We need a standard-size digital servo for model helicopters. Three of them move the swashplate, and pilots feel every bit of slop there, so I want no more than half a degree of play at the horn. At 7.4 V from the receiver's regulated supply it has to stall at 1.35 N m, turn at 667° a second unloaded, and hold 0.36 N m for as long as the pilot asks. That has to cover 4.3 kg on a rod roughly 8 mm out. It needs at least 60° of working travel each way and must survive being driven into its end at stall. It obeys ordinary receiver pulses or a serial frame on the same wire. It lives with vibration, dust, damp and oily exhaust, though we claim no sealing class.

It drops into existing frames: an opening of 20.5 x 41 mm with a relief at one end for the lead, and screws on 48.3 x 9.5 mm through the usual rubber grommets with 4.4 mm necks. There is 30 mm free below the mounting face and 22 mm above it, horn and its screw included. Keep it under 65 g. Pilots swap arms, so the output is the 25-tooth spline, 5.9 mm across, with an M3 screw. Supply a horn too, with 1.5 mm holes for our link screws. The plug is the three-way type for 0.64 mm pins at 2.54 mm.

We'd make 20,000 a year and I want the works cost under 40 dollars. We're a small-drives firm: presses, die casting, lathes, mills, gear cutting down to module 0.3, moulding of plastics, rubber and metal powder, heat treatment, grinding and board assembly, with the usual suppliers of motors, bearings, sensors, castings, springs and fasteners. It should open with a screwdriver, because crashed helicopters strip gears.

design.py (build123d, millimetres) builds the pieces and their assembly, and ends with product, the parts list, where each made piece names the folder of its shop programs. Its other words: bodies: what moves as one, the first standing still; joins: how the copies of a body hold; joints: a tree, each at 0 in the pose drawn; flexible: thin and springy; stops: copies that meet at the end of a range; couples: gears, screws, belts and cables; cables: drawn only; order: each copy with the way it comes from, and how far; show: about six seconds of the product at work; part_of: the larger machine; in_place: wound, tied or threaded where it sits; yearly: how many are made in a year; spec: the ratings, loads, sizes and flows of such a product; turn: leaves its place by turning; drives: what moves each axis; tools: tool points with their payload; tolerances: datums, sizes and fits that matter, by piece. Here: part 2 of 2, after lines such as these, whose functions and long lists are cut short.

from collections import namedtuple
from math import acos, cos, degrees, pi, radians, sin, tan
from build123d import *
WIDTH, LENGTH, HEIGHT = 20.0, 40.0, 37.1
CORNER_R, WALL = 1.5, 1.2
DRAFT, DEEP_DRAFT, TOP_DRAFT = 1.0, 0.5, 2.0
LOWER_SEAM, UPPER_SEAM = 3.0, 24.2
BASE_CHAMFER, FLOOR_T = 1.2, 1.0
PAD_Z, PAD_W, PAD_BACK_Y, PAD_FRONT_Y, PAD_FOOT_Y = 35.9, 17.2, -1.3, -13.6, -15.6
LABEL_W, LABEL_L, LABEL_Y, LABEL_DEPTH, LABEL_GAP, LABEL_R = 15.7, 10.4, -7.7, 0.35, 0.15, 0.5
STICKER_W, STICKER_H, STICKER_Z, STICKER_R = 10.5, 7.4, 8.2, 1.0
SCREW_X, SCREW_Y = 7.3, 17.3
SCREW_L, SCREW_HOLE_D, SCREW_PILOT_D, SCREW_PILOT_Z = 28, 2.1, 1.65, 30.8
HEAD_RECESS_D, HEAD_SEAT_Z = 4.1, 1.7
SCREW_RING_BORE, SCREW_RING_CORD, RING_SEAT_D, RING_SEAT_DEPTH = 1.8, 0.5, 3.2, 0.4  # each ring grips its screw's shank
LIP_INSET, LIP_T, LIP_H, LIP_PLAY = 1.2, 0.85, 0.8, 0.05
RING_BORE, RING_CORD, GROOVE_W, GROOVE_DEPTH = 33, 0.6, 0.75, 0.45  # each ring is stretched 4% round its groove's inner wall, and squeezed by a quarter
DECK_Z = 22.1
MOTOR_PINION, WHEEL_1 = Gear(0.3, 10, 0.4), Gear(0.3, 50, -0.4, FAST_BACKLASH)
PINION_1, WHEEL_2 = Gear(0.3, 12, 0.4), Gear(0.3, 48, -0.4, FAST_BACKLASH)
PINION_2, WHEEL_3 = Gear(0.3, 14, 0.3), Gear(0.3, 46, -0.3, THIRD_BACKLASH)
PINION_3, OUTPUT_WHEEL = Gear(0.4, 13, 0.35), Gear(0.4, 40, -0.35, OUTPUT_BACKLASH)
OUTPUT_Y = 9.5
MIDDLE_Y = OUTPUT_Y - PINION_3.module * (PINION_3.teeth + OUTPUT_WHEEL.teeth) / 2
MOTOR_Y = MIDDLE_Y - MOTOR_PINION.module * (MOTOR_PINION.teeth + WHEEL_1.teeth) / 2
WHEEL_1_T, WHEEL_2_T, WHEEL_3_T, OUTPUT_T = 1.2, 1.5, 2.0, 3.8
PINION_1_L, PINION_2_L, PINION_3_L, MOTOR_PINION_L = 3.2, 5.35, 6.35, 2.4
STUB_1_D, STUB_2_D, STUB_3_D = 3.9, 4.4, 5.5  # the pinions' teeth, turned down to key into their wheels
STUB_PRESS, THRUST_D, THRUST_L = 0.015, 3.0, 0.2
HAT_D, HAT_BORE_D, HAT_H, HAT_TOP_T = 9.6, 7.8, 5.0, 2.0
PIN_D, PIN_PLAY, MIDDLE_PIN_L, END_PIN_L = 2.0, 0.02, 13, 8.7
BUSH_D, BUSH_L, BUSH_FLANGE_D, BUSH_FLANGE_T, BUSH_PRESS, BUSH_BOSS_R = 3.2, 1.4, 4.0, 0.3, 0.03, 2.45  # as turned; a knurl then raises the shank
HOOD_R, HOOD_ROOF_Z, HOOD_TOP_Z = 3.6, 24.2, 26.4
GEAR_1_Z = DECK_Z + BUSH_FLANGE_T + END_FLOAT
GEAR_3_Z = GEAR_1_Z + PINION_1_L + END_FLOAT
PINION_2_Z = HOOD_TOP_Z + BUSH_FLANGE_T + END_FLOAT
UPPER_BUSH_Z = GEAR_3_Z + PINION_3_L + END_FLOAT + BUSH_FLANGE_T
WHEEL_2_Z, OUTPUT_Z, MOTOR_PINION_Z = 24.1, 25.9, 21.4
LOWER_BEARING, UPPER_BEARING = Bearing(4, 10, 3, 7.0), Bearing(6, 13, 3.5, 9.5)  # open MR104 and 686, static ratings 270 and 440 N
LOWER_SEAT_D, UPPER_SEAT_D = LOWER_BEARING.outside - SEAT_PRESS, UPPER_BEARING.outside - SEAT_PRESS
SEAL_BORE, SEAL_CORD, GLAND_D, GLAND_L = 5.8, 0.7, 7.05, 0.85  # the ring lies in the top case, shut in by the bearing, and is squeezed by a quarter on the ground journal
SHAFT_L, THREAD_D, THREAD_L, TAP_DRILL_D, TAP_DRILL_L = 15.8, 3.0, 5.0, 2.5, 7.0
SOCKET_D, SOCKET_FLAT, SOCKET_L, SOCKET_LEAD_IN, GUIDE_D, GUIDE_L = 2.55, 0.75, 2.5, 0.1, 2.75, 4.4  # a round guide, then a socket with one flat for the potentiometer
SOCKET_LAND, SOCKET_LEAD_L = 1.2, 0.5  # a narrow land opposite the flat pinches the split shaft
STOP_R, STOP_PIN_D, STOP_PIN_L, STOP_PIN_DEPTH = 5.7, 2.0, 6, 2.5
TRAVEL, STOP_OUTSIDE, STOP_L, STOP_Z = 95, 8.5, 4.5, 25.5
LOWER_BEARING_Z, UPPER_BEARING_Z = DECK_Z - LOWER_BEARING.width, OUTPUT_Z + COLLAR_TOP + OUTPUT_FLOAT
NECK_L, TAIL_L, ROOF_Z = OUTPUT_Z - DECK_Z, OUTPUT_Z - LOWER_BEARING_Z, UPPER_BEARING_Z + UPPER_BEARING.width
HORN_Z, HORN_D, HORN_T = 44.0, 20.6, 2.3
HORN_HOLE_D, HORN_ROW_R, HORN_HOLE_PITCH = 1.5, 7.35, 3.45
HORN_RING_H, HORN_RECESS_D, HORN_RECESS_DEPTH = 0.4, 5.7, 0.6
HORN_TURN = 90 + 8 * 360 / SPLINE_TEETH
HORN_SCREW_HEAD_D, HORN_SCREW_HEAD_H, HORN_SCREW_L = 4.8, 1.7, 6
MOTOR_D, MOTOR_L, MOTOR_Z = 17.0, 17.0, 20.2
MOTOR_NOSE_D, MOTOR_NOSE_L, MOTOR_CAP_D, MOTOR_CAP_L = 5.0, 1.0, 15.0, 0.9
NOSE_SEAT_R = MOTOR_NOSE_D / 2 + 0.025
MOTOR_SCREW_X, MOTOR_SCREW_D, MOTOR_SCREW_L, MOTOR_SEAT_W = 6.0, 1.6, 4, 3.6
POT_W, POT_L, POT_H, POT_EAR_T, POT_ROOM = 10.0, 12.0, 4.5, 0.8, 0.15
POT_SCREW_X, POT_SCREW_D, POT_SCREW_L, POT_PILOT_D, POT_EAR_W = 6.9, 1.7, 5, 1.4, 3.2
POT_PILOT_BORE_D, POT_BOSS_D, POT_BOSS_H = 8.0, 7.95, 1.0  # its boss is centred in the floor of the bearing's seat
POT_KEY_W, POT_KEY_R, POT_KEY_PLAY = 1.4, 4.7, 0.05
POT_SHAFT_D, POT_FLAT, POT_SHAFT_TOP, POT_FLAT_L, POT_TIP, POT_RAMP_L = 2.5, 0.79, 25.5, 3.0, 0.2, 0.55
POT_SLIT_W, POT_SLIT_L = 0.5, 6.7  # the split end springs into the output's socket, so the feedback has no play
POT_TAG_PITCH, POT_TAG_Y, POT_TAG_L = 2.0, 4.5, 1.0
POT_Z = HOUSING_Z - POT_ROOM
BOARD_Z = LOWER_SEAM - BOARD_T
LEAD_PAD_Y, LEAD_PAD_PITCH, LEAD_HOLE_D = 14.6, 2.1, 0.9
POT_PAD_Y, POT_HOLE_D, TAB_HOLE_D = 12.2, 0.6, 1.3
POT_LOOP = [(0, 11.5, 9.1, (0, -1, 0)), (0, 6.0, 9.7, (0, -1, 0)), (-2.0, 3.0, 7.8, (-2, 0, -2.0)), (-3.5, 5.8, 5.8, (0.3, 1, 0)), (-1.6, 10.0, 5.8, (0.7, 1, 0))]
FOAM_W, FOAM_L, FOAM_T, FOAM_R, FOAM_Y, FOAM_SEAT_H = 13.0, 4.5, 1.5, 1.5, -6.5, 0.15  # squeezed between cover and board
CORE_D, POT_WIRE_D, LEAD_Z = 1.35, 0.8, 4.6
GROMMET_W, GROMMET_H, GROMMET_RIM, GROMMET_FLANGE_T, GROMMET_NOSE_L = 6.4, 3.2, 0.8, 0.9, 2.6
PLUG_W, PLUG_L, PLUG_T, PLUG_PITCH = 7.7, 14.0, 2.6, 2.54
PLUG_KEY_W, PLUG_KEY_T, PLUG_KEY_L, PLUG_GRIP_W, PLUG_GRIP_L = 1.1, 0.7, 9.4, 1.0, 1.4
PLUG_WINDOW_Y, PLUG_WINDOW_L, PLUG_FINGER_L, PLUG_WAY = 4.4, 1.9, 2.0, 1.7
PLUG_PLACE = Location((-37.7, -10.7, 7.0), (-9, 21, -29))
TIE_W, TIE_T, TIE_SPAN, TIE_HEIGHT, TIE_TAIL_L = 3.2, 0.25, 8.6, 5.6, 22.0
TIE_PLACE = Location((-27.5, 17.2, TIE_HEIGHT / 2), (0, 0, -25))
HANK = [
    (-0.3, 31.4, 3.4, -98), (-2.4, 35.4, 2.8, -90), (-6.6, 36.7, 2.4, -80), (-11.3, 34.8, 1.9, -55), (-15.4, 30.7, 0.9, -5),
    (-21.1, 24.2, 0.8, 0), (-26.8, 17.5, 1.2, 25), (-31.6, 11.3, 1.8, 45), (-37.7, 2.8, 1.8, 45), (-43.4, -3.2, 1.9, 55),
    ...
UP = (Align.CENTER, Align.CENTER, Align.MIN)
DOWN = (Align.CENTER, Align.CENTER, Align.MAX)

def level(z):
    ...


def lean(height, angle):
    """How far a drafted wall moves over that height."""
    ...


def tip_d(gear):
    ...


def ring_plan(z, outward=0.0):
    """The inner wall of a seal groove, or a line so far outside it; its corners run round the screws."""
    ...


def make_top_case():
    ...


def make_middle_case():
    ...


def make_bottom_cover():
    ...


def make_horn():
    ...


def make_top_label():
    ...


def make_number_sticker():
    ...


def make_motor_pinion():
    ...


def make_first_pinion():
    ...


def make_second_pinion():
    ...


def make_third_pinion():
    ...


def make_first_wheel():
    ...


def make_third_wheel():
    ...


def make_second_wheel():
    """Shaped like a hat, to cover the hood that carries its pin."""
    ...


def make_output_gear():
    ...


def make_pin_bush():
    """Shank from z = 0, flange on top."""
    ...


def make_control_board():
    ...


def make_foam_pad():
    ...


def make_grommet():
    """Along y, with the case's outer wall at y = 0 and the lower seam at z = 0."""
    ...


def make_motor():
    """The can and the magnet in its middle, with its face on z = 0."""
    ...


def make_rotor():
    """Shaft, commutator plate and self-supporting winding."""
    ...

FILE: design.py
def make_pot():
    """The body, with its face on z = 0."""
    with BuildPart() as pot:
        with BuildSketch():
            RectangleRounded(POT_W, POT_L, 2.0)
        extrude(amount=-POT_H - POT_EAR_T)
        with BuildSketch():
            Circle(POT_BOSS_D / 2)
            Rectangle(POT_KEY_W, POT_KEY_R, align=(Align.CENTER, Align.MIN))
        extrude(amount=POT_BOSS_H)
        with BuildSketch(level(-POT_H)):
            SlotCenterToCenter(2 * POT_SCREW_X, POT_EAR_W)
            with GridLocations(2 * POT_SCREW_X, 0, 2, 1):
                Circle(POT_SCREW_D / 2 + 0.1, mode=Mode.SUBTRACT)
        extrude(amount=-POT_EAR_T)
        with Locations((0, POT_TAG_Y, -POT_H - POT_EAR_T)), GridLocations(POT_TAG_PITCH, 0, 3, 1):
            Box(1.0, 0.3, POT_TAG_L, align=DOWN)
        Cylinder(POT_SHAFT_D / 2 + 0.03, 2 * POT_H, mode=Mode.SUBTRACT)
        with Locations((0, 0, -1.5)):
            Cylinder(POT_W / 2 - 1, 1.6, align=DOWN, mode=Mode.SUBTRACT)
    return pot.part


def make_pot_shaft():
    """A ramp leads its one flat into the socket; turned the wrong way, its tip stands on the socket's ledge."""
    top = POT_SHAFT_TOP - POT_Z
    with BuildPart() as shaft:
        with Locations((0, 0, top)):
            Cylinder(POT_SHAFT_D / 2, top + POT_H - 0.1, align=DOWN)
            chamfer(shaft.edges().group_by(Axis.Z)[-1], POT_TIP)
            Box(POT_SHAFT_D, POT_SLIT_W, POT_SLIT_L, align=DOWN, mode=Mode.SUBTRACT)
        with BuildSketch(Plane.YZ):
            Polygon((POT_FLAT - POT_TIP, top), (POT_FLAT, top - POT_RAMP_L), (POT_FLAT, top - POT_FLAT_L), (POT_SHAFT_D, top - POT_FLAT_L), (POT_SHAFT_D, top), align=None)
        extrude(amount=POT_SHAFT_D, both=True, mode=Mode.SUBTRACT)
        with Locations((0, 0, -1.55)):
            Cylinder(POT_W / 2 - 1.1, 1.5, align=DOWN)
    return shaft.part


def make_ring(inside, outside, width):
    with BuildPart() as ring:
        Cylinder(outside / 2, width, align=UP)
        Hole(inside / 2)
        chamfer(ring.edges().filter_by(GeomType.CIRCLE), 0.1)
    return ring.part


def make_inner_ring(bearing):
    return make_ring(bearing.bore, bearing.race - 0.05, bearing.width)


def make_outer_ring(bearing):
    return make_ring(bearing.race + 0.05, bearing.outside, bearing.width)


def make_pin(d, length):
    with BuildPart() as pin:
        Cylinder(d / 2, length, align=UP)
        chamfer(pin.edges().filter_by(GeomType.CIRCLE), 0.2)
    return pin.part


def make_o_ring(bore, cord):
    with BuildPart() as ring:
        Torus((bore + cord) / 2, cord / 2)
    return ring.part


def make_case_ring():
    """An O-ring as it lies stretched in a case groove."""
    with BuildPart() as ring:
        with BuildSketch(Plane.XZ):
            with Locations((WIDTH / 2 - LIP_INSET + RING_CORD / 2, 0)):
                Circle(RING_CORD / 2)
        sweep(path=ring_plan(0, RING_CORD / 2).wire())
    return ring.part


def make_screw(d, length, head_d, head_h, point=0.2):
    """A pan head screw with a cross recess; its head bears on z = 0."""
    with BuildPart() as screw:
        Cylinder(head_d / 2, head_h, align=UP)
        fillet(screw.edges().group_by(Axis.Z)[-1], 0.5 * head_h)
        Cylinder(d / 2, length, align=DOWN)
        chamfer(screw.edges().group_by(Axis.Z)[0], point)
        with BuildPart(mode=Mode.SUBTRACT):
            with Locations((0, 0, head_h)):
                Cone(0.1 * head_d, 0.33 * head_d, 0.8 * head_h, align=DOWN)
            with BuildSketch():
                Rectangle(head_d, 0.15 * head_d)
                Rectangle(0.15 * head_d, head_d)
                RegularPolygon(0.24 * head_d, 4)
            extrude(amount=head_h, mode=Mode.INTERSECT)
    return screw.part


def make_plug_housing():
    """Mating face on y = 0, latch windows upward, key on the signal side."""
    top = PLUG_T / 2
    with BuildPart() as plug:
        Box(PLUG_W, PLUG_L, PLUG_T, align=(Align.CENTER, Align.MIN, Align.CENTER))
        chamfer(plug.edges().filter_by(Axis.Y).group_by(Axis.X)[0], 0.4)
        with BuildSketch(level(top)):
            Polygon((PLUG_W / 2, 0), (PLUG_W / 2 + PLUG_KEY_W, 1), (PLUG_W / 2 + PLUG_KEY_W, PLUG_KEY_L - 1.7), (PLUG_W / 2, PLUG_KEY_L), align=None)
        extrude(amount=-PLUG_KEY_T)
        with Locations((PLUG_W / 2, PLUG_L, 0)):
            Box(PLUG_GRIP_W, PLUG_GRIP_L, PLUG_T, align=(Align.MIN, Align.MAX, Align.CENTER))
        for x in (-PLUG_PITCH, 0, PLUG_PITCH):
            with Locations((x, 1, 0)):
                Box(PLUG_WAY, PLUG_L, PLUG_WAY, align=(Align.CENTER, Align.MIN, Align.CENTER), mode=Mode.SUBTRACT)
                Box(0.8, 2, 0.8, mode=Mode.SUBTRACT)
            with BuildSketch(Plane.XZ):
                with Locations((x, 0)):
                    Rectangle(PLUG_WAY, PLUG_WAY)
            extrude(amount=-0.45, taper=45, mode=Mode.SUBTRACT)
            with BuildSketch(level(top)):
                with Locations((x, PLUG_WINDOW_Y)):
                    Rectangle(PLUG_WAY + 0.3, PLUG_WINDOW_L + PLUG_FINGER_L, align=(Align.CENTER, Align.MIN))
                with Locations((x, PLUG_WINDOW_Y + PLUG_WINDOW_L)):
                    Rectangle(PLUG_WAY - 0.4, PLUG_FINGER_L, align=(Align.CENTER, Align.MIN), mode=Mode.SUBTRACT)
            extrude(amount=-0.7, mode=Mode.SUBTRACT)
    return plug.part


def make_plug_contact():
    """A box socket with its crimp barrel, from y = 0."""
    with BuildPart() as contact:
        with BuildSketch(Plane.XZ):
            Rectangle(PLUG_WAY, PLUG_WAY)
            Rectangle(PLUG_WAY - 0.4, PLUG_WAY - 0.4, mode=Mode.SUBTRACT)
        extrude(amount=2 - PLUG_L)
        with Locations((0, PLUG_WINDOW_Y - 0.2, 0)):
            Box(PLUG_WAY, PLUG_FINGER_L + 1.5, PLUG_WAY, align=(Align.CENTER, Align.MIN, Align.MIN), mode=Mode.SUBTRACT)
    return contact.part


def make_tie():
    """A twist tie round the hank, which runs along y: band, twist and two tails."""
    knot = (-TIE_SPAN / 2 + 0.1, 0, 0.6)
    with BuildPart() as tie:
        with BuildSketch(Plane.XZ):
            RectangleRounded(TIE_SPAN, TIE_HEIGHT, 2.2)
            RectangleRounded(TIE_SPAN - 2 * TIE_T, TIE_HEIGHT - 2 * TIE_T, 2.2 - TIE_T, mode=Mode.SUBTRACT)
        extrude(amount=TIE_W / 2, both=True)
        twist = Plane(knot, x_dir=(0, 0, 1), z_dir=(-0.75, -0.66, 0))
        with BuildSketch(twist, mode=Mode.PRIVATE) as section:
            Ellipse(0.6, 1.1)
        add(Solid.extrude_linear_with_rotation(section.sketch.face(), twist.origin, twist.z_dir * 6, 360))
        for turn, droop in ((-16, 4), (-18, 7)):
            with Locations(Location(twist.origin + twist.z_dir * 5, (droop, 0, turn))):
                Box(TIE_W - 0.4, TIE_TAIL_L - (turn + 18) * 6, TIE_T, align=(Align.CENTER, Align.MAX, Align.CENTER))
    return tie.part


# ---- Places
def meshed(gear, turn, other, toward):
    """The turn of the gear other, which meshes with gear (turned by turn) and lies from it in the direction toward."""
    return toward + 180 + (180 - (turn - toward) * gear.teeth) / other.teeth


OUTPUT_TURN = 90  # at neutral the stop pin points to the lead's end
GEAR_3_TURN = meshed(OUTPUT_WHEEL, OUTPUT_TURN, PINION_3, -90)
GEAR_2_TURN = meshed(WHEEL_3, GEAR_3_TURN, PINION_2, -90)
GEAR_1_TURN = meshed(WHEEL_2, GEAR_2_TURN, PINION_1, 90)
ROTOR_TURN = meshed(WHEEL_1, GEAR_1_TURN, MOTOR_PINION, -90)
CORNERS = [(x, y) for x in (-SCREW_X, SCREW_X) for y in (-SCREW_Y, SCREW_Y)]
FLIP = (180, 0, 0)


def on_axis(y, z, turn=0):
    return Location((0, y, z), (0, 0, turn))


def wall_y(z):
    """Half the middle case's length at that height."""
    return LENGTH / 2 + lean((LOWER_SEAM + UPPER_SEAM) / 2 - z, DEEP_DRAFT)


def lead_core(k):
    """The way of one core from its pad to its contact: k is -1 black, 0 red, 1 white."""
    x, mouth = k * CORE_D, LENGTH / 2 + GROMMET_NOSE_L
    way = [((k * LEAD_PAD_PITCH, LEAD_PAD_Y, LOWER_SEAM + 0.2), (0, 1, 0.9)), ((x, LENGTH / 2 - WALL - GROMMET_FLANGE_T, LEAD_Z), (0, 1, 0)), ((x, mouth + 0.5, LEAD_Z), (0, 1, 0))]
    spine = [Vector(0, mouth + 3, LEAD_Z), *(Vector(row[:3]) for row in HANK), (PLUG_PLACE * Pos(0, PLUG_L, 0)).position]
    for before, here, after, (*_, roll) in zip(spine, spine[1:], spine[2:], HANK):
        along = ((here - before).normalized() + (after - here).normalized()).normalized()
        across = Vector(0, 0, 1).cross(along).normalized() * cos(radians(roll)) - Vector(0, 0, sin(radians(roll)))
        way.append((here + across * x, along))
    crimp, entry = ((PLUG_PLACE * Pos(k * PLUG_PITCH, y, 0)).position for y in (PLUG_L - 2, PLUG_L + 0.5))
    way += [(entry, crimp - entry), (crimp, crimp - entry)]
    return [["frame", list(point), list(direction)] for point, direction in way]


def pot_wire(k):
    """From its tag to its pad in a loop, so that the board can be lifted out."""
    x, tag_z = k * POT_TAG_PITCH, POT_Z - POT_H - POT_EAR_T - POT_TAG_L
    loop = [["frame", [x + dx, y, z], list(direction)] for dx, y, z, direction in POT_LOOP]
    return [["frame", [x, OUTPUT_Y + POT_TAG_Y, tag_z], [0, 0, -1]], *loop, ["frame", [x, POT_PAD_Y, LOWER_SEAM], [0, 0, -1]]]


if __name__ == "__main__":
    bush, case_ring, contact = make_pin_bush(), make_case_ring(), make_plug_contact()
    case_screw, screw_ring = make_screw(2, SCREW_L, 3.8, 1.66, 0.6), make_o_ring(SCREW_RING_BORE, SCREW_RING_CORD)
    motor_screw, pot_screw = make_screw(MOTOR_SCREW_D, MOTOR_SCREW_L, 3.2, 1.3), make_screw(POT_SCREW_D, POT_SCREW_L, 3.2, 1.4, 0.5)
    assembly = Compound(children=[
        Location() * make_middle_case(),  # Middle case-1
        Location() * make_top_case(),  # Top case-1
        Location() * make_bottom_cover(),  # Bottom cover-1
        on_axis(OUTPUT_Y, HORN_Z, HORN_TURN) * make_horn(),  # Horn-1
        on_axis(OUTPUT_Y, HORN_Z - HORN_RECESS_DEPTH) * make_screw(THREAD_D, HORN_SCREW_L, HORN_SCREW_HEAD_D, HORN_SCREW_HEAD_H),  # Horn screw-1
        on_axis(OUTPUT_Y, OUTPUT_Z, OUTPUT_TURN) * make_output_gear(),  # Output gear-1
        on_axis(OUTPUT_Y + STOP_R, OUTPUT_Z + STOP_PIN_DEPTH - STOP_PIN_L) * make_pin(STOP_PIN_D, STOP_PIN_L),  # Stop pin-1
        on_axis(OUTPUT_Y, ROOF_Z + GLAND_L - SEAL_CORD / 2) * make_o_ring(SEAL_BORE, SEAL_CORD),  # Shaft ring-1
        on_axis(OUTPUT_Y, LOWER_BEARING_Z) * make_inner_ring(LOWER_BEARING),  # Lower bearing inner ring-1
        on_axis(OUTPUT_Y, LOWER_BEARING_Z) * make_outer_ring(LOWER_BEARING),  # Lower bearing outer ring-1
        on_axis(OUTPUT_Y, UPPER_BEARING_Z) * make_inner_ring(UPPER_BEARING),  # Upper bearing inner ring-1
        on_axis(OUTPUT_Y, UPPER_BEARING_Z) * make_outer_ring(UPPER_BEARING),  # Upper bearing outer ring-1
        on_axis(MIDDLE_Y, GEAR_3_Z, GEAR_3_TURN) * make_third_pinion(),  # Third pinion-1
        on_axis(MIDDLE_Y, GEAR_3_Z + PINION_3_L - WHEEL_3_T, GEAR_3_TURN) * make_third_wheel(),  # Third wheel-1
        on_axis(MOTOR_Y, PINION_2_Z, GEAR_2_TURN) * make_second_pinion(),  # Second pinion-1
        on_axis(MOTOR_Y, WHEEL_2_Z, GEAR_2_TURN) * make_second_wheel(),  # Second wheel-1
        on_axis(MIDDLE_Y, GEAR_1_Z, GEAR_1_TURN) * make_first_pinion(),  # First pinion-1
        on_axis(MIDDLE_Y, GEAR_1_Z, GEAR_1_TURN) * make_first_wheel(),  # First wheel-1
        on_axis(MOTOR_Y, MOTOR_PINION_Z, ROTOR_TURN) * make_motor_pinion(),  # Motor pinion-1
        on_axis(MIDDLE_Y, DECK_Z - BUSH_L) * make_pin(PIN_D, MIDDLE_PIN_L),  # Middle pin-1
        on_axis(MOTOR_Y, HOOD_TOP_Z - BUSH_L) * make_pin(PIN_D, END_PIN_L),  # End pin-1
        *[on_axis(y, z - BUSH_L) * bush for y, z in ((MIDDLE_Y, DECK_Z), (MOTOR_Y, HOOD_TOP_Z))],  # Pin bush
        *[Location((0, y, UPPER_BUSH_Z + BUSH_L), FLIP) * bush for y in (MIDDLE_Y, MOTOR_Y)],  # Pin bush
        on_axis(MOTOR_Y, MOTOR_Z) * make_motor(),  # Motor-1
        on_axis(MOTOR_Y, MOTOR_Z, ROTOR_TURN) * make_rotor(),  # Motor rotor-1
        *[Location((x, MOTOR_Y, DECK_Z)) * motor_screw for x in (-MOTOR_SCREW_X, MOTOR_SCREW_X)],  # Motor screw
        on_axis(OUTPUT_Y, POT_Z) * make_pot(),  # Potentiometer-1
        on_axis(OUTPUT_Y, POT_Z, OUTPUT_TURN) * make_pot_shaft(),  # Potentiometer shaft-1
        *[Location((x, OUTPUT_Y, POT_Z - POT_H - POT_EAR_T), FLIP) * pot_screw for x in (-POT_SCREW_X, POT_SCREW_X)],  # Potentiometer screw
        on_axis(0, BOARD_Z) * make_control_board(),  # Control board-1
        on_axis(FOAM_Y, FLOOR_T + FOAM_SEAT_H) * make_foam_pad(),  # Foam pad-1
        on_axis(wall_y(LOWER_SEAM), LOWER_SEAM) * make_grommet(),  # Grommet-1
        *[on_axis(0, z - GROOVE_DEPTH + RING_CORD / 2) * case_ring for z in (LOWER_SEAM, UPPER_SEAM)],  # Case ring
        *[Location((x, y, HEAD_SEAT_Z), FLIP) * case_screw for x, y in CORNERS],  # Case screw
        *[Location((x, y, HEAD_SEAT_Z + RING_SEAT_DEPTH / 2)) * screw_ring for x, y in CORNERS],  # Screw ring
        on_axis(LABEL_Y, PAD_Z - LABEL_DEPTH) * make_top_label(),  # Top label-1
        Location((0, -wall_y(STICKER_Z), STICKER_Z), (90 - DEEP_DRAFT, 0, 0)) * make_number_sticker(),  # Number sticker-1
        PLUG_PLACE * make_plug_housing(),  # Plug housing-1
        *[PLUG_PLACE * Pos(k * PLUG_PITCH, 1, 0) * contact for k in (-1, 0, 1)],  # Plug contact
        TIE_PLACE * make_tie(),  # Twist tie-1
    ])

CASE = {"material": "PA6-GF30", "finish": "#2e2e30 plastic"}
STEEL_GEAR = {"material": "alloy steel 42CrMo4", "finish": "steel"}
HARD_GEAR = {"material": "case-hardening steel 16MnCr5", "finish": "steel"}
BRASS = {"material": "brass C360", "finish": "brass"}
MOTOR = "coreless DC motor 17 x 17, 7.4 V, 22500 rpm, 10 mNm and 3.4 A at stall, flatted shaft"
POT = "servo potentiometer 5 kohm, 220 degrees, keyed pilot boss, split shaft with one flat"
PLUG = "Futaba J servo plug, 3 ways at 2.54 mm, gold-plated crimp sockets"
MR104, B686 = "open ball bearing MR104 4x10x3", "open ball bearing 686 6x13x3.5"
RUBBER = {"material": "rubber NBR", "finish": "black rubber"}


def hinge(name, body, y, z):
    return {"name": name, "type": "hinge", "on": "frame", "moves": body, "at": [0, y, z], "axis": [0, 0, 1]}


def mesh(follows, drive, pinion, wheel, between):
    return {"follows": follows, "drive": drive, "ratio": -wheel.teeth / pinion.teeth, "between": between}


def put(copies, way, travel):
    return {"put": copies, "from": way, "travel": travel}


def banded(y, z, d, **bands):
    """A round feature on the centre plane, with its tolerances."""
    return {"at": [0, y, z], "d": d, **bands}


def several(name, *numbers):
    return [f"{name}-{n}" for n in numbers]


ABOVE, BELOW = [0, 0, 1], [0, 0, -1]
STALL_TORQUE = 1.35
ROD_ARM = Vector(HORN_ROW_R, HORN_HOLE_PITCH).rotate(Axis.Z, HORN_TURN)
ROD_HOLE, ROD_WAY = Vector(0, OUTPUT_Y, HORN_Z) + ROD_ARM, ROD_ARM.rotate(Axis.Z, 90).normalized()
SEAM_DATUM, CENTRE_ZONE, SEAT_ZONE, SOCKET_PLACE = [SCREW_X - 1.5, SCREW_Y, UPPER_SEAM], 0.13, 0.11, 0.02
SEAT_BAND, NOSE_BAND, BORE_BAND = [-0.06, 0.04], [-0.035, 0.04], [0, 0.017]
STUB_BAND, SOFT_WHEEL_BAND, HARD_WHEEL_BAND = [-0.012, 0.012], [-0.01, 0.002], [-0.02, 0.008]

product = {
    "name": "Digital helicopter servo, standard size",
    "yearly": 20000,
    "part_of": "model helicopter",
    "pieces": {
        "Top case": {"folder": "top_case", **CASE},
        "Middle case": {"folder": "middle_case", **CASE},
        "Bottom cover": {"folder": "bottom_cover", **CASE},
        "Horn": {"folder": "horn", "material": "acetal (POM)", "finish": "#2e2e30 plastic"},
        "Output gear": {"folder": "output_gear", **HARD_GEAR},
        "Third pinion": {"folder": "third_pinion", **HARD_GEAR},
        "Third wheel": {"folder": "third_wheel", **HARD_GEAR},
        "Second pinion": {"folder": "second_pinion", **HARD_GEAR},
        "Second wheel": {"folder": "second_wheel", **STEEL_GEAR},
        "First pinion": {"folder": "first_pinion", **HARD_GEAR},
        "First wheel": {"folder": "first_wheel", **BRASS},
        "Motor pinion": {"folder": "motor_pinion", **BRASS},
        "Pin bush": {"folder": "pin_bush", **BRASS},
        "Control board": {"folder": "control_board", "material": "FR4", "finish": "green"},
        "Foam pad": {"folder": "foam_pad", "material": "foam", "finish": "dark grey foam"},
        "Grommet": {"folder": "grommet", **RUBBER},
        "Top label": {"folder": "top_label", "material": "PET", "finish": "#1e1e20 plastic"},
        "Number sticker": {"folder": "number_sticker", "material": "PET", "finish": "#d8d8da plastic"},
        "Motor": {"bought": MOTOR, "material": "steel", "finish": "zinc steel", "grams": 15.5,
                  "threads": [{"male": False, "d": MOTOR_SCREW_D, "pitch": 0.35, "from": [x, 0, 0], "to": [x, 0, -2.5]} for x in (-MOTOR_SCREW_X, MOTOR_SCREW_X)]},
        "Motor rotor": {"bought": MOTOR, "material": "steel", "finish": "steel", "grams": 3},
        "Potentiometer": {"bought": POT, "material": "PBT-GF30", "finish": "black plastic", "grams": 1.2},
        "Potentiometer shaft": {"bought": POT, "material": "brass", "finish": "brass", "grams": 0.8},
        "Lower bearing inner ring": {"bought": MR104, "material": "bearing steel 100Cr6", "finish": "steel", "grams": 0.35},
        "Lower bearing outer ring": {"bought": MR104, "material": "bearing steel 100Cr6", "finish": "steel", "grams": 0.6},
        "Upper bearing inner ring": {"bought": B686, "material": "bearing steel 100Cr6", "finish": "steel", "grams": 0.75},
        "Upper bearing outer ring": {"bought": B686, "material": "bearing steel 100Cr6", "finish": "steel", "grams": 1.15},
        "Middle pin": {"bought": f"hardened and ground steel pin {PIN_D:g}x{MIDDLE_PIN_L}, 60 HRC", "material": "bearing steel 100Cr6", "finish": "steel"},
        "End pin": {"bought": f"hardened and ground steel pin {PIN_D:g}x{END_PIN_L}, 60 HRC", "material": "bearing steel 100Cr6", "finish": "steel"},
        "Stop pin": {"bought": f"hardened and ground dowel pin DIN 6325 {STOP_PIN_D:g}m6x{STOP_PIN_L}", "material": "bearing steel 100Cr6", "finish": "steel"},
        "Case screw": {"bought": "TAPPING 2x28"},
        "Motor screw": {"bought": "ISO7045 M1.6x4"},
        "Potentiometer screw": {"bought": "TAPPING 1.7x5"},
        "Horn screw": {"bought": f"small pan head screw M3x{HORN_SCREW_L}, cross recess, head 4.8, with locking patch", "material": "steel", "finish": "blackened steel",
                       "threads": [{"male": True, "d": THREAD_D, "pitch": 0.5, "from": [0, 0, 0], "to": [0, 0, -HORN_SCREW_L]}]},
        "Shaft ring": {"bought": f"ORING {SEAL_BORE}x{SEAL_CORD}", **RUBBER},
        "Screw ring": {"bought": f"ORING {SCREW_RING_BORE}x{SCREW_RING_CORD}", **RUBBER},
        "Case ring": {"bought": f"nitrile O-ring {RING_BORE} x {RING_CORD}, 50 Shore A", **RUBBER},
        "Plug housing": {"bought": PLUG, "material": "PA6", "finish": "#262628 plastic"},
        "Plug contact": {"bought": PLUG, "material": "phosphor bronze", "finish": "gold"},
        "Twist tie": {"bought": "metallised twist tie 3 x 80", "material": "PET", "finish": "chrome", "flexible": True},
    },
    "bodies": {
        "frame": ["Middle case-1"],
        "output": ["Output gear-1", "Stop pin-1", "Horn-1", "Horn screw-1", "Lower bearing inner ring-1", "Upper bearing inner ring-1", "Potentiometer shaft-1"],
        "third gear": ["Third pinion-1", "Third wheel-1"],
        "second gear": ["Second pinion-1", "Second wheel-1"],
        "first gear": ["First pinion-1", "First wheel-1"],
        "rotor": ["Motor rotor-1", "Motor pinion-1"],
    },
    "joins": [
        ["Motor pinion-1", "Motor rotor-1", "press"],
        *[[f"{n} pinion-1", f"{n} wheel-1", "press"] for n in ("First", "Second", "Third")],
        ["Stop pin-1", "Output gear-1", "glue"],  # retaining compound; the deck below keeps it in its stepped hole
        ["Horn-1", "Output gear-1", "press"],
        ["Lower bearing outer ring-1", "Middle case-1", "press"],
        ["Upper bearing outer ring-1", "Top case-1", "press"],
        *[[bush, "Middle case-1", "press"] for bush in several("Pin bush", 1, 2)],
        *[[bush, "Top case-1", "press"] for bush in several("Pin bush", 3, 4)],
        ["Control board-1", "Motor-1", "solder"],
        ["Foam pad-1", "Bottom cover-1", "glue"],
        ["Top label-1", "Top case-1", "glue"],
        ["Number sticker-1", "Middle case-1", "glue"],
    ],
    "joints": [
        {**hinge("output", "output", OUTPUT_Y, UPPER_BEARING_Z), "range": [-TRAVEL, TRAVEL]},
        hinge("third gear", "third gear", MIDDLE_Y, GEAR_3_Z + PINION_3_L / 2),
        hinge("second gear", "second gear", MOTOR_Y, PINION_2_Z + PINION_2_L / 2),
        hinge("first gear", "first gear", MIDDLE_Y, GEAR_1_Z + PINION_1_L / 2),
        hinge("rotor", "rotor", MOTOR_Y, MOTOR_Z),
    ],
    "stops": [{"joint": "output", "at": at, "between": ["Stop pin-1", "Middle case-1"]} for at in (-TRAVEL, TRAVEL)],
    "couples": [
        mesh("third gear", "output", PINION_3, OUTPUT_WHEEL, ["Third pinion-1", "Output gear-1"]),
        mesh("second gear", "third gear", PINION_2, WHEEL_3, ["Second pinion-1", "Third wheel-1"]),
        mesh("first gear", "second gear", PINION_1, WHEEL_2, ["First pinion-1", "Second wheel-1"]),
        mesh("rotor", "first gear", MOTOR_PINION, WHEEL_1, ["Motor pinion-1", "First wheel-1"]),
    ],
    # 202:1 at 67% efficiency turns the motor's 10 mN m and 22,500 rpm into 1.35 N m and 667 degrees a second; about a quarter of stall, at 0.9 A, is lasting.
    "drives": [{"joint": "output", "by": ["Motor-1", "Motor rotor-1"], "rated": 0.36, "peak": STALL_TORQUE, "speed": 667, "brake": False}],
    "tools": [{"on": "Horn-1", "at": list(ROD_HOLE), "payload_kg": 4.3}],
    # Rails: 7.4 V from the receiver by the lead's red and black cores and slow fuse F1 (rating to be found by test), 3.4 A at stall, to the bridge Q1 to Q4 and its gate driver U3; 3.3 V from regulator U2, 10 mA, to controller U1, amplifier U4 and the potentiometer.
    # The motor's tabs are soldered to the bridge's outputs. The potentiometer's three wires reach 3.3 V, ground and an analogue input of U1; the white core brings U1 the command.
    # Shunt R10 and amplifier U4 give U1 the motor's current at 0.4 V an ampere, and thermistor R12 its temperature.
    # The controller keeps the output inside its stops, and cuts the current back to 0.9 A after 2 s of stall, further if the motor is hot; its program is not part of this design
    # The first three cables are one flat lead, soldered to the board, gripped by the grommet and crimped into the plug's contacts
    "cables": [
        *[{"d": CORE_D, "finish": finish, "through": lead_core(k)} for k, finish in ((-1, "#262626 plastic"), (0, "#b82a3c plastic"), (1, "#dcdcda plastic"))],
        *[{"d": POT_WIRE_D, "finish": finish, "through": pot_wire(k)} for k, finish in ((-1, "black plastic"), (0, "white plastic"), (1, "red plastic"))],
    ],

    "order": [
        {"put": ["Middle case-1"]},
        put(several("Pin bush", 1, 2), ABOVE, 10),
        put(["Lower bearing inner ring-1", "Lower bearing outer ring-1"], ABOVE, 10),  # pressed home by its outer ring
        {"group": "motor", "steps": [{"put": ["Motor-1", "Motor rotor-1"]}, put(["Motor pinion-1"], ABOVE, 5)]},
        put(["@motor"], BELOW, 25),
        put(several("Motor screw", 1, 2), ABOVE, 20),  # with thread-locking compound
        put(["Potentiometer-1", "Potentiometer shaft-1"], BELOW, 32),
        put(several("Potentiometer screw", 1, 2), BELOW, 22),
        # The lead comes with its plug. Its bare end is pushed through the grommet and then soldered to the programmed board, so all three go in together.
        {"group": "harness", "steps": [{"put": ["Plug housing-1", *several("Plug contact", 1, 2, 3)]}, put(["Grommet-1"], [0, -1, 0], 10), put(["Control board-1"], [0, -1, 0], 10)]},
        put(["@harness"], BELOW, 12),
        {"group": "first gear", "steps": [{"put": ["First wheel-1"]}, put(["First pinion-1"], ABOVE, 4)]},
        {"put": ["@first gear"], "path": [[0, 1.6, 0.7], [0, 0, 14]],  # its rim is tucked under the hood, then it is laid flat
         "turn": {"at": [0, MIDDLE_Y - tip_d(WHEEL_1) / 2, GEAR_1_Z + WHEEL_1_T], "axis": [1, 0, 0], "angle": 22}},
        put(["Middle pin-1"], ABOVE, 16),
        put(["End pin-1"], ABOVE, 10),
        {"group": "second gear", "steps": [{"put": ["Second wheel-1"]}, put(["Second pinion-1"], ABOVE, 5)]},
        put(["@second gear"], ABOVE, 12),
        {"group": "output", "steps": [{"put": ["Output gear-1"]}, put(["Stop pin-1"], BELOW, 12)]},
        put(["@output"], ABOVE, 16),  # at neutral, with the potentiometer centred; the bearing guides it before the flats meet
        {"group": "third gear", "steps": [{"put": ["Third wheel-1"]}, put(["Third pinion-1"], BELOW, 5)]},
        put(["@third gear"], ABOVE, 16),  # then pins, meshes and journals are greased
        put(["Case ring-2"], ABOVE, 20),
        {"group": "top", "steps": [{"put": ["Top case-1"]}, put(several("Pin bush", 3, 4), BELOW, 12), put(["Shaft ring-1"], BELOW, 14),
                                   put(["Upper bearing inner ring-1", "Upper bearing outer ring-1"], BELOW, 14)]},  # pressed home by its outer ring
        put(["@top"], ABOVE, 20),
        {"group": "bottom", "steps": [{"put": ["Bottom cover-1"]}, put(["Case ring-1", "Foam pad-1"], ABOVE, 5)]},
        put(["@bottom"], BELOW, 8),
        *[{"group": f"screw {n}", "steps": [{"put": [f"Case screw-{n}"]}, put([f"Screw ring-{n}"], ABOVE, 30)]} for n in (1, 2, 3, 4)],
        *[put([f"@screw {n}"], BELOW, 32) for n in (1, 2, 3, 4)],
        put(["Top label-1"], ABOVE, 8),
        put(["Number sticker-1"], [0, -1, 0], 10),
        put(["Horn-1"], ABOVE, 6),
        put(["Horn screw-1"], ABOVE, 9),
        {"put": ["Twist tie-1"], "in_place": "tied"},
    ],
    "show": [
        {"move": {"output": 60}, "seconds": 1.0},
        {"move": {"output": -60}, "seconds": 1.5},
        {"move": {"output": 90}, "seconds": 1.2},
        {"move": {"output": -90}, "seconds": 1.4},
        {"move": {"output": 0}, "seconds": 0.9},
    ],
    # The gear centres of both cases are measured from the middle pin's bush hole. The other bands hold the press fits, the gears' play and the pinch on the potentiometer's shaft.
    "tolerances": {
        "Middle case": {"datums": [SEAM_DATUM, [BUSH_D / 2, MIDDLE_Y, DECK_Z - BUSH_L / 2], [LOWER_SEAT_D / 2, OUTPUT_Y, LOWER_BEARING_Z + 1]],
                        "features": [banded(OUTPUT_Y, LOWER_BEARING_Z + 1, LOWER_SEAT_D, size=SEAT_BAND, position=SEAT_ZONE),
                                     banded(MOTOR_Y, HOOD_TOP_Z - BUSH_L / 2, BUSH_D, position=CENTRE_ZONE),
                                     banded(MOTOR_Y, MOTOR_Z + MOTOR_NOSE_L, 2 * NOSE_SEAT_R, size=NOSE_BAND, position=CENTRE_ZONE)]},
        "Top case": {"datums": [SEAM_DATUM, [BUSH_D / 2, MIDDLE_Y, UPPER_BUSH_Z + BUSH_L / 2], [UPPER_SEAT_D / 2, OUTPUT_Y, ROOF_Z - 1]],
                     "features": [banded(OUTPUT_Y, ROOF_Z - 1, UPPER_SEAT_D, size=SEAT_BAND, position=SEAT_ZONE),
                                  banded(MOTOR_Y, UPPER_BUSH_Z + BUSH_L / 2, BUSH_D, position=CENTRE_ZONE)]},
        "Output gear": {"features": [{"at": [0, y, GUIDE_L - TAIL_L + SOCKET_L / 2], "place": SOCKET_PLACE} for y in (SOCKET_FLAT, -SOCKET_LAND)]},
        "First pinion": {"features": [banded(0, WHEEL_1_T / 2, STUB_1_D, size=STUB_BAND), banded(0, PINION_1_L / 2, PIN_D + PIN_PLAY, size=BORE_BAND)]},
        "Second pinion": {"features": [banded(0, HAT_TOP_T / 2, STUB_2_D, size=STUB_BAND), banded(0, PINION_2_L / 2, PIN_D + PIN_PLAY, size=BORE_BAND)]},
        "Third pinion": {"features": [banded(0, PINION_3_L - WHEEL_3_T / 2, STUB_3_D, size=STUB_BAND), banded(0, PINION_3_L / 2, PIN_D + PIN_PLAY, size=BORE_BAND)]},
        "First wheel": {"features": [banded(0, WHEEL_1_T / 2, STUB_1_D - STUB_PRESS, size=SOFT_WHEEL_BAND)]},
        "Second wheel": {"features": [banded(0, HAT_H - HAT_TOP_T / 2, STUB_2_D - STUB_PRESS, size=SOFT_WHEEL_BAND)]},
        "Third wheel": {"features": [banded(0, WHEEL_3_T / 2, STUB_3_D - STUB_PRESS, size=HARD_WHEEL_BAND)]},
    },
    "spec": {"grams": 55, "volts": 7.4, "loads": [{"joint": "output", "newton_metres": STALL_TORQUE},
                                                {"on": "Horn-1", "newtons": round(1000 * STALL_TORQUE / ROD_ARM.length), "way": list(ROD_WAY), "at": list(ROD_HOLE)}]},
}
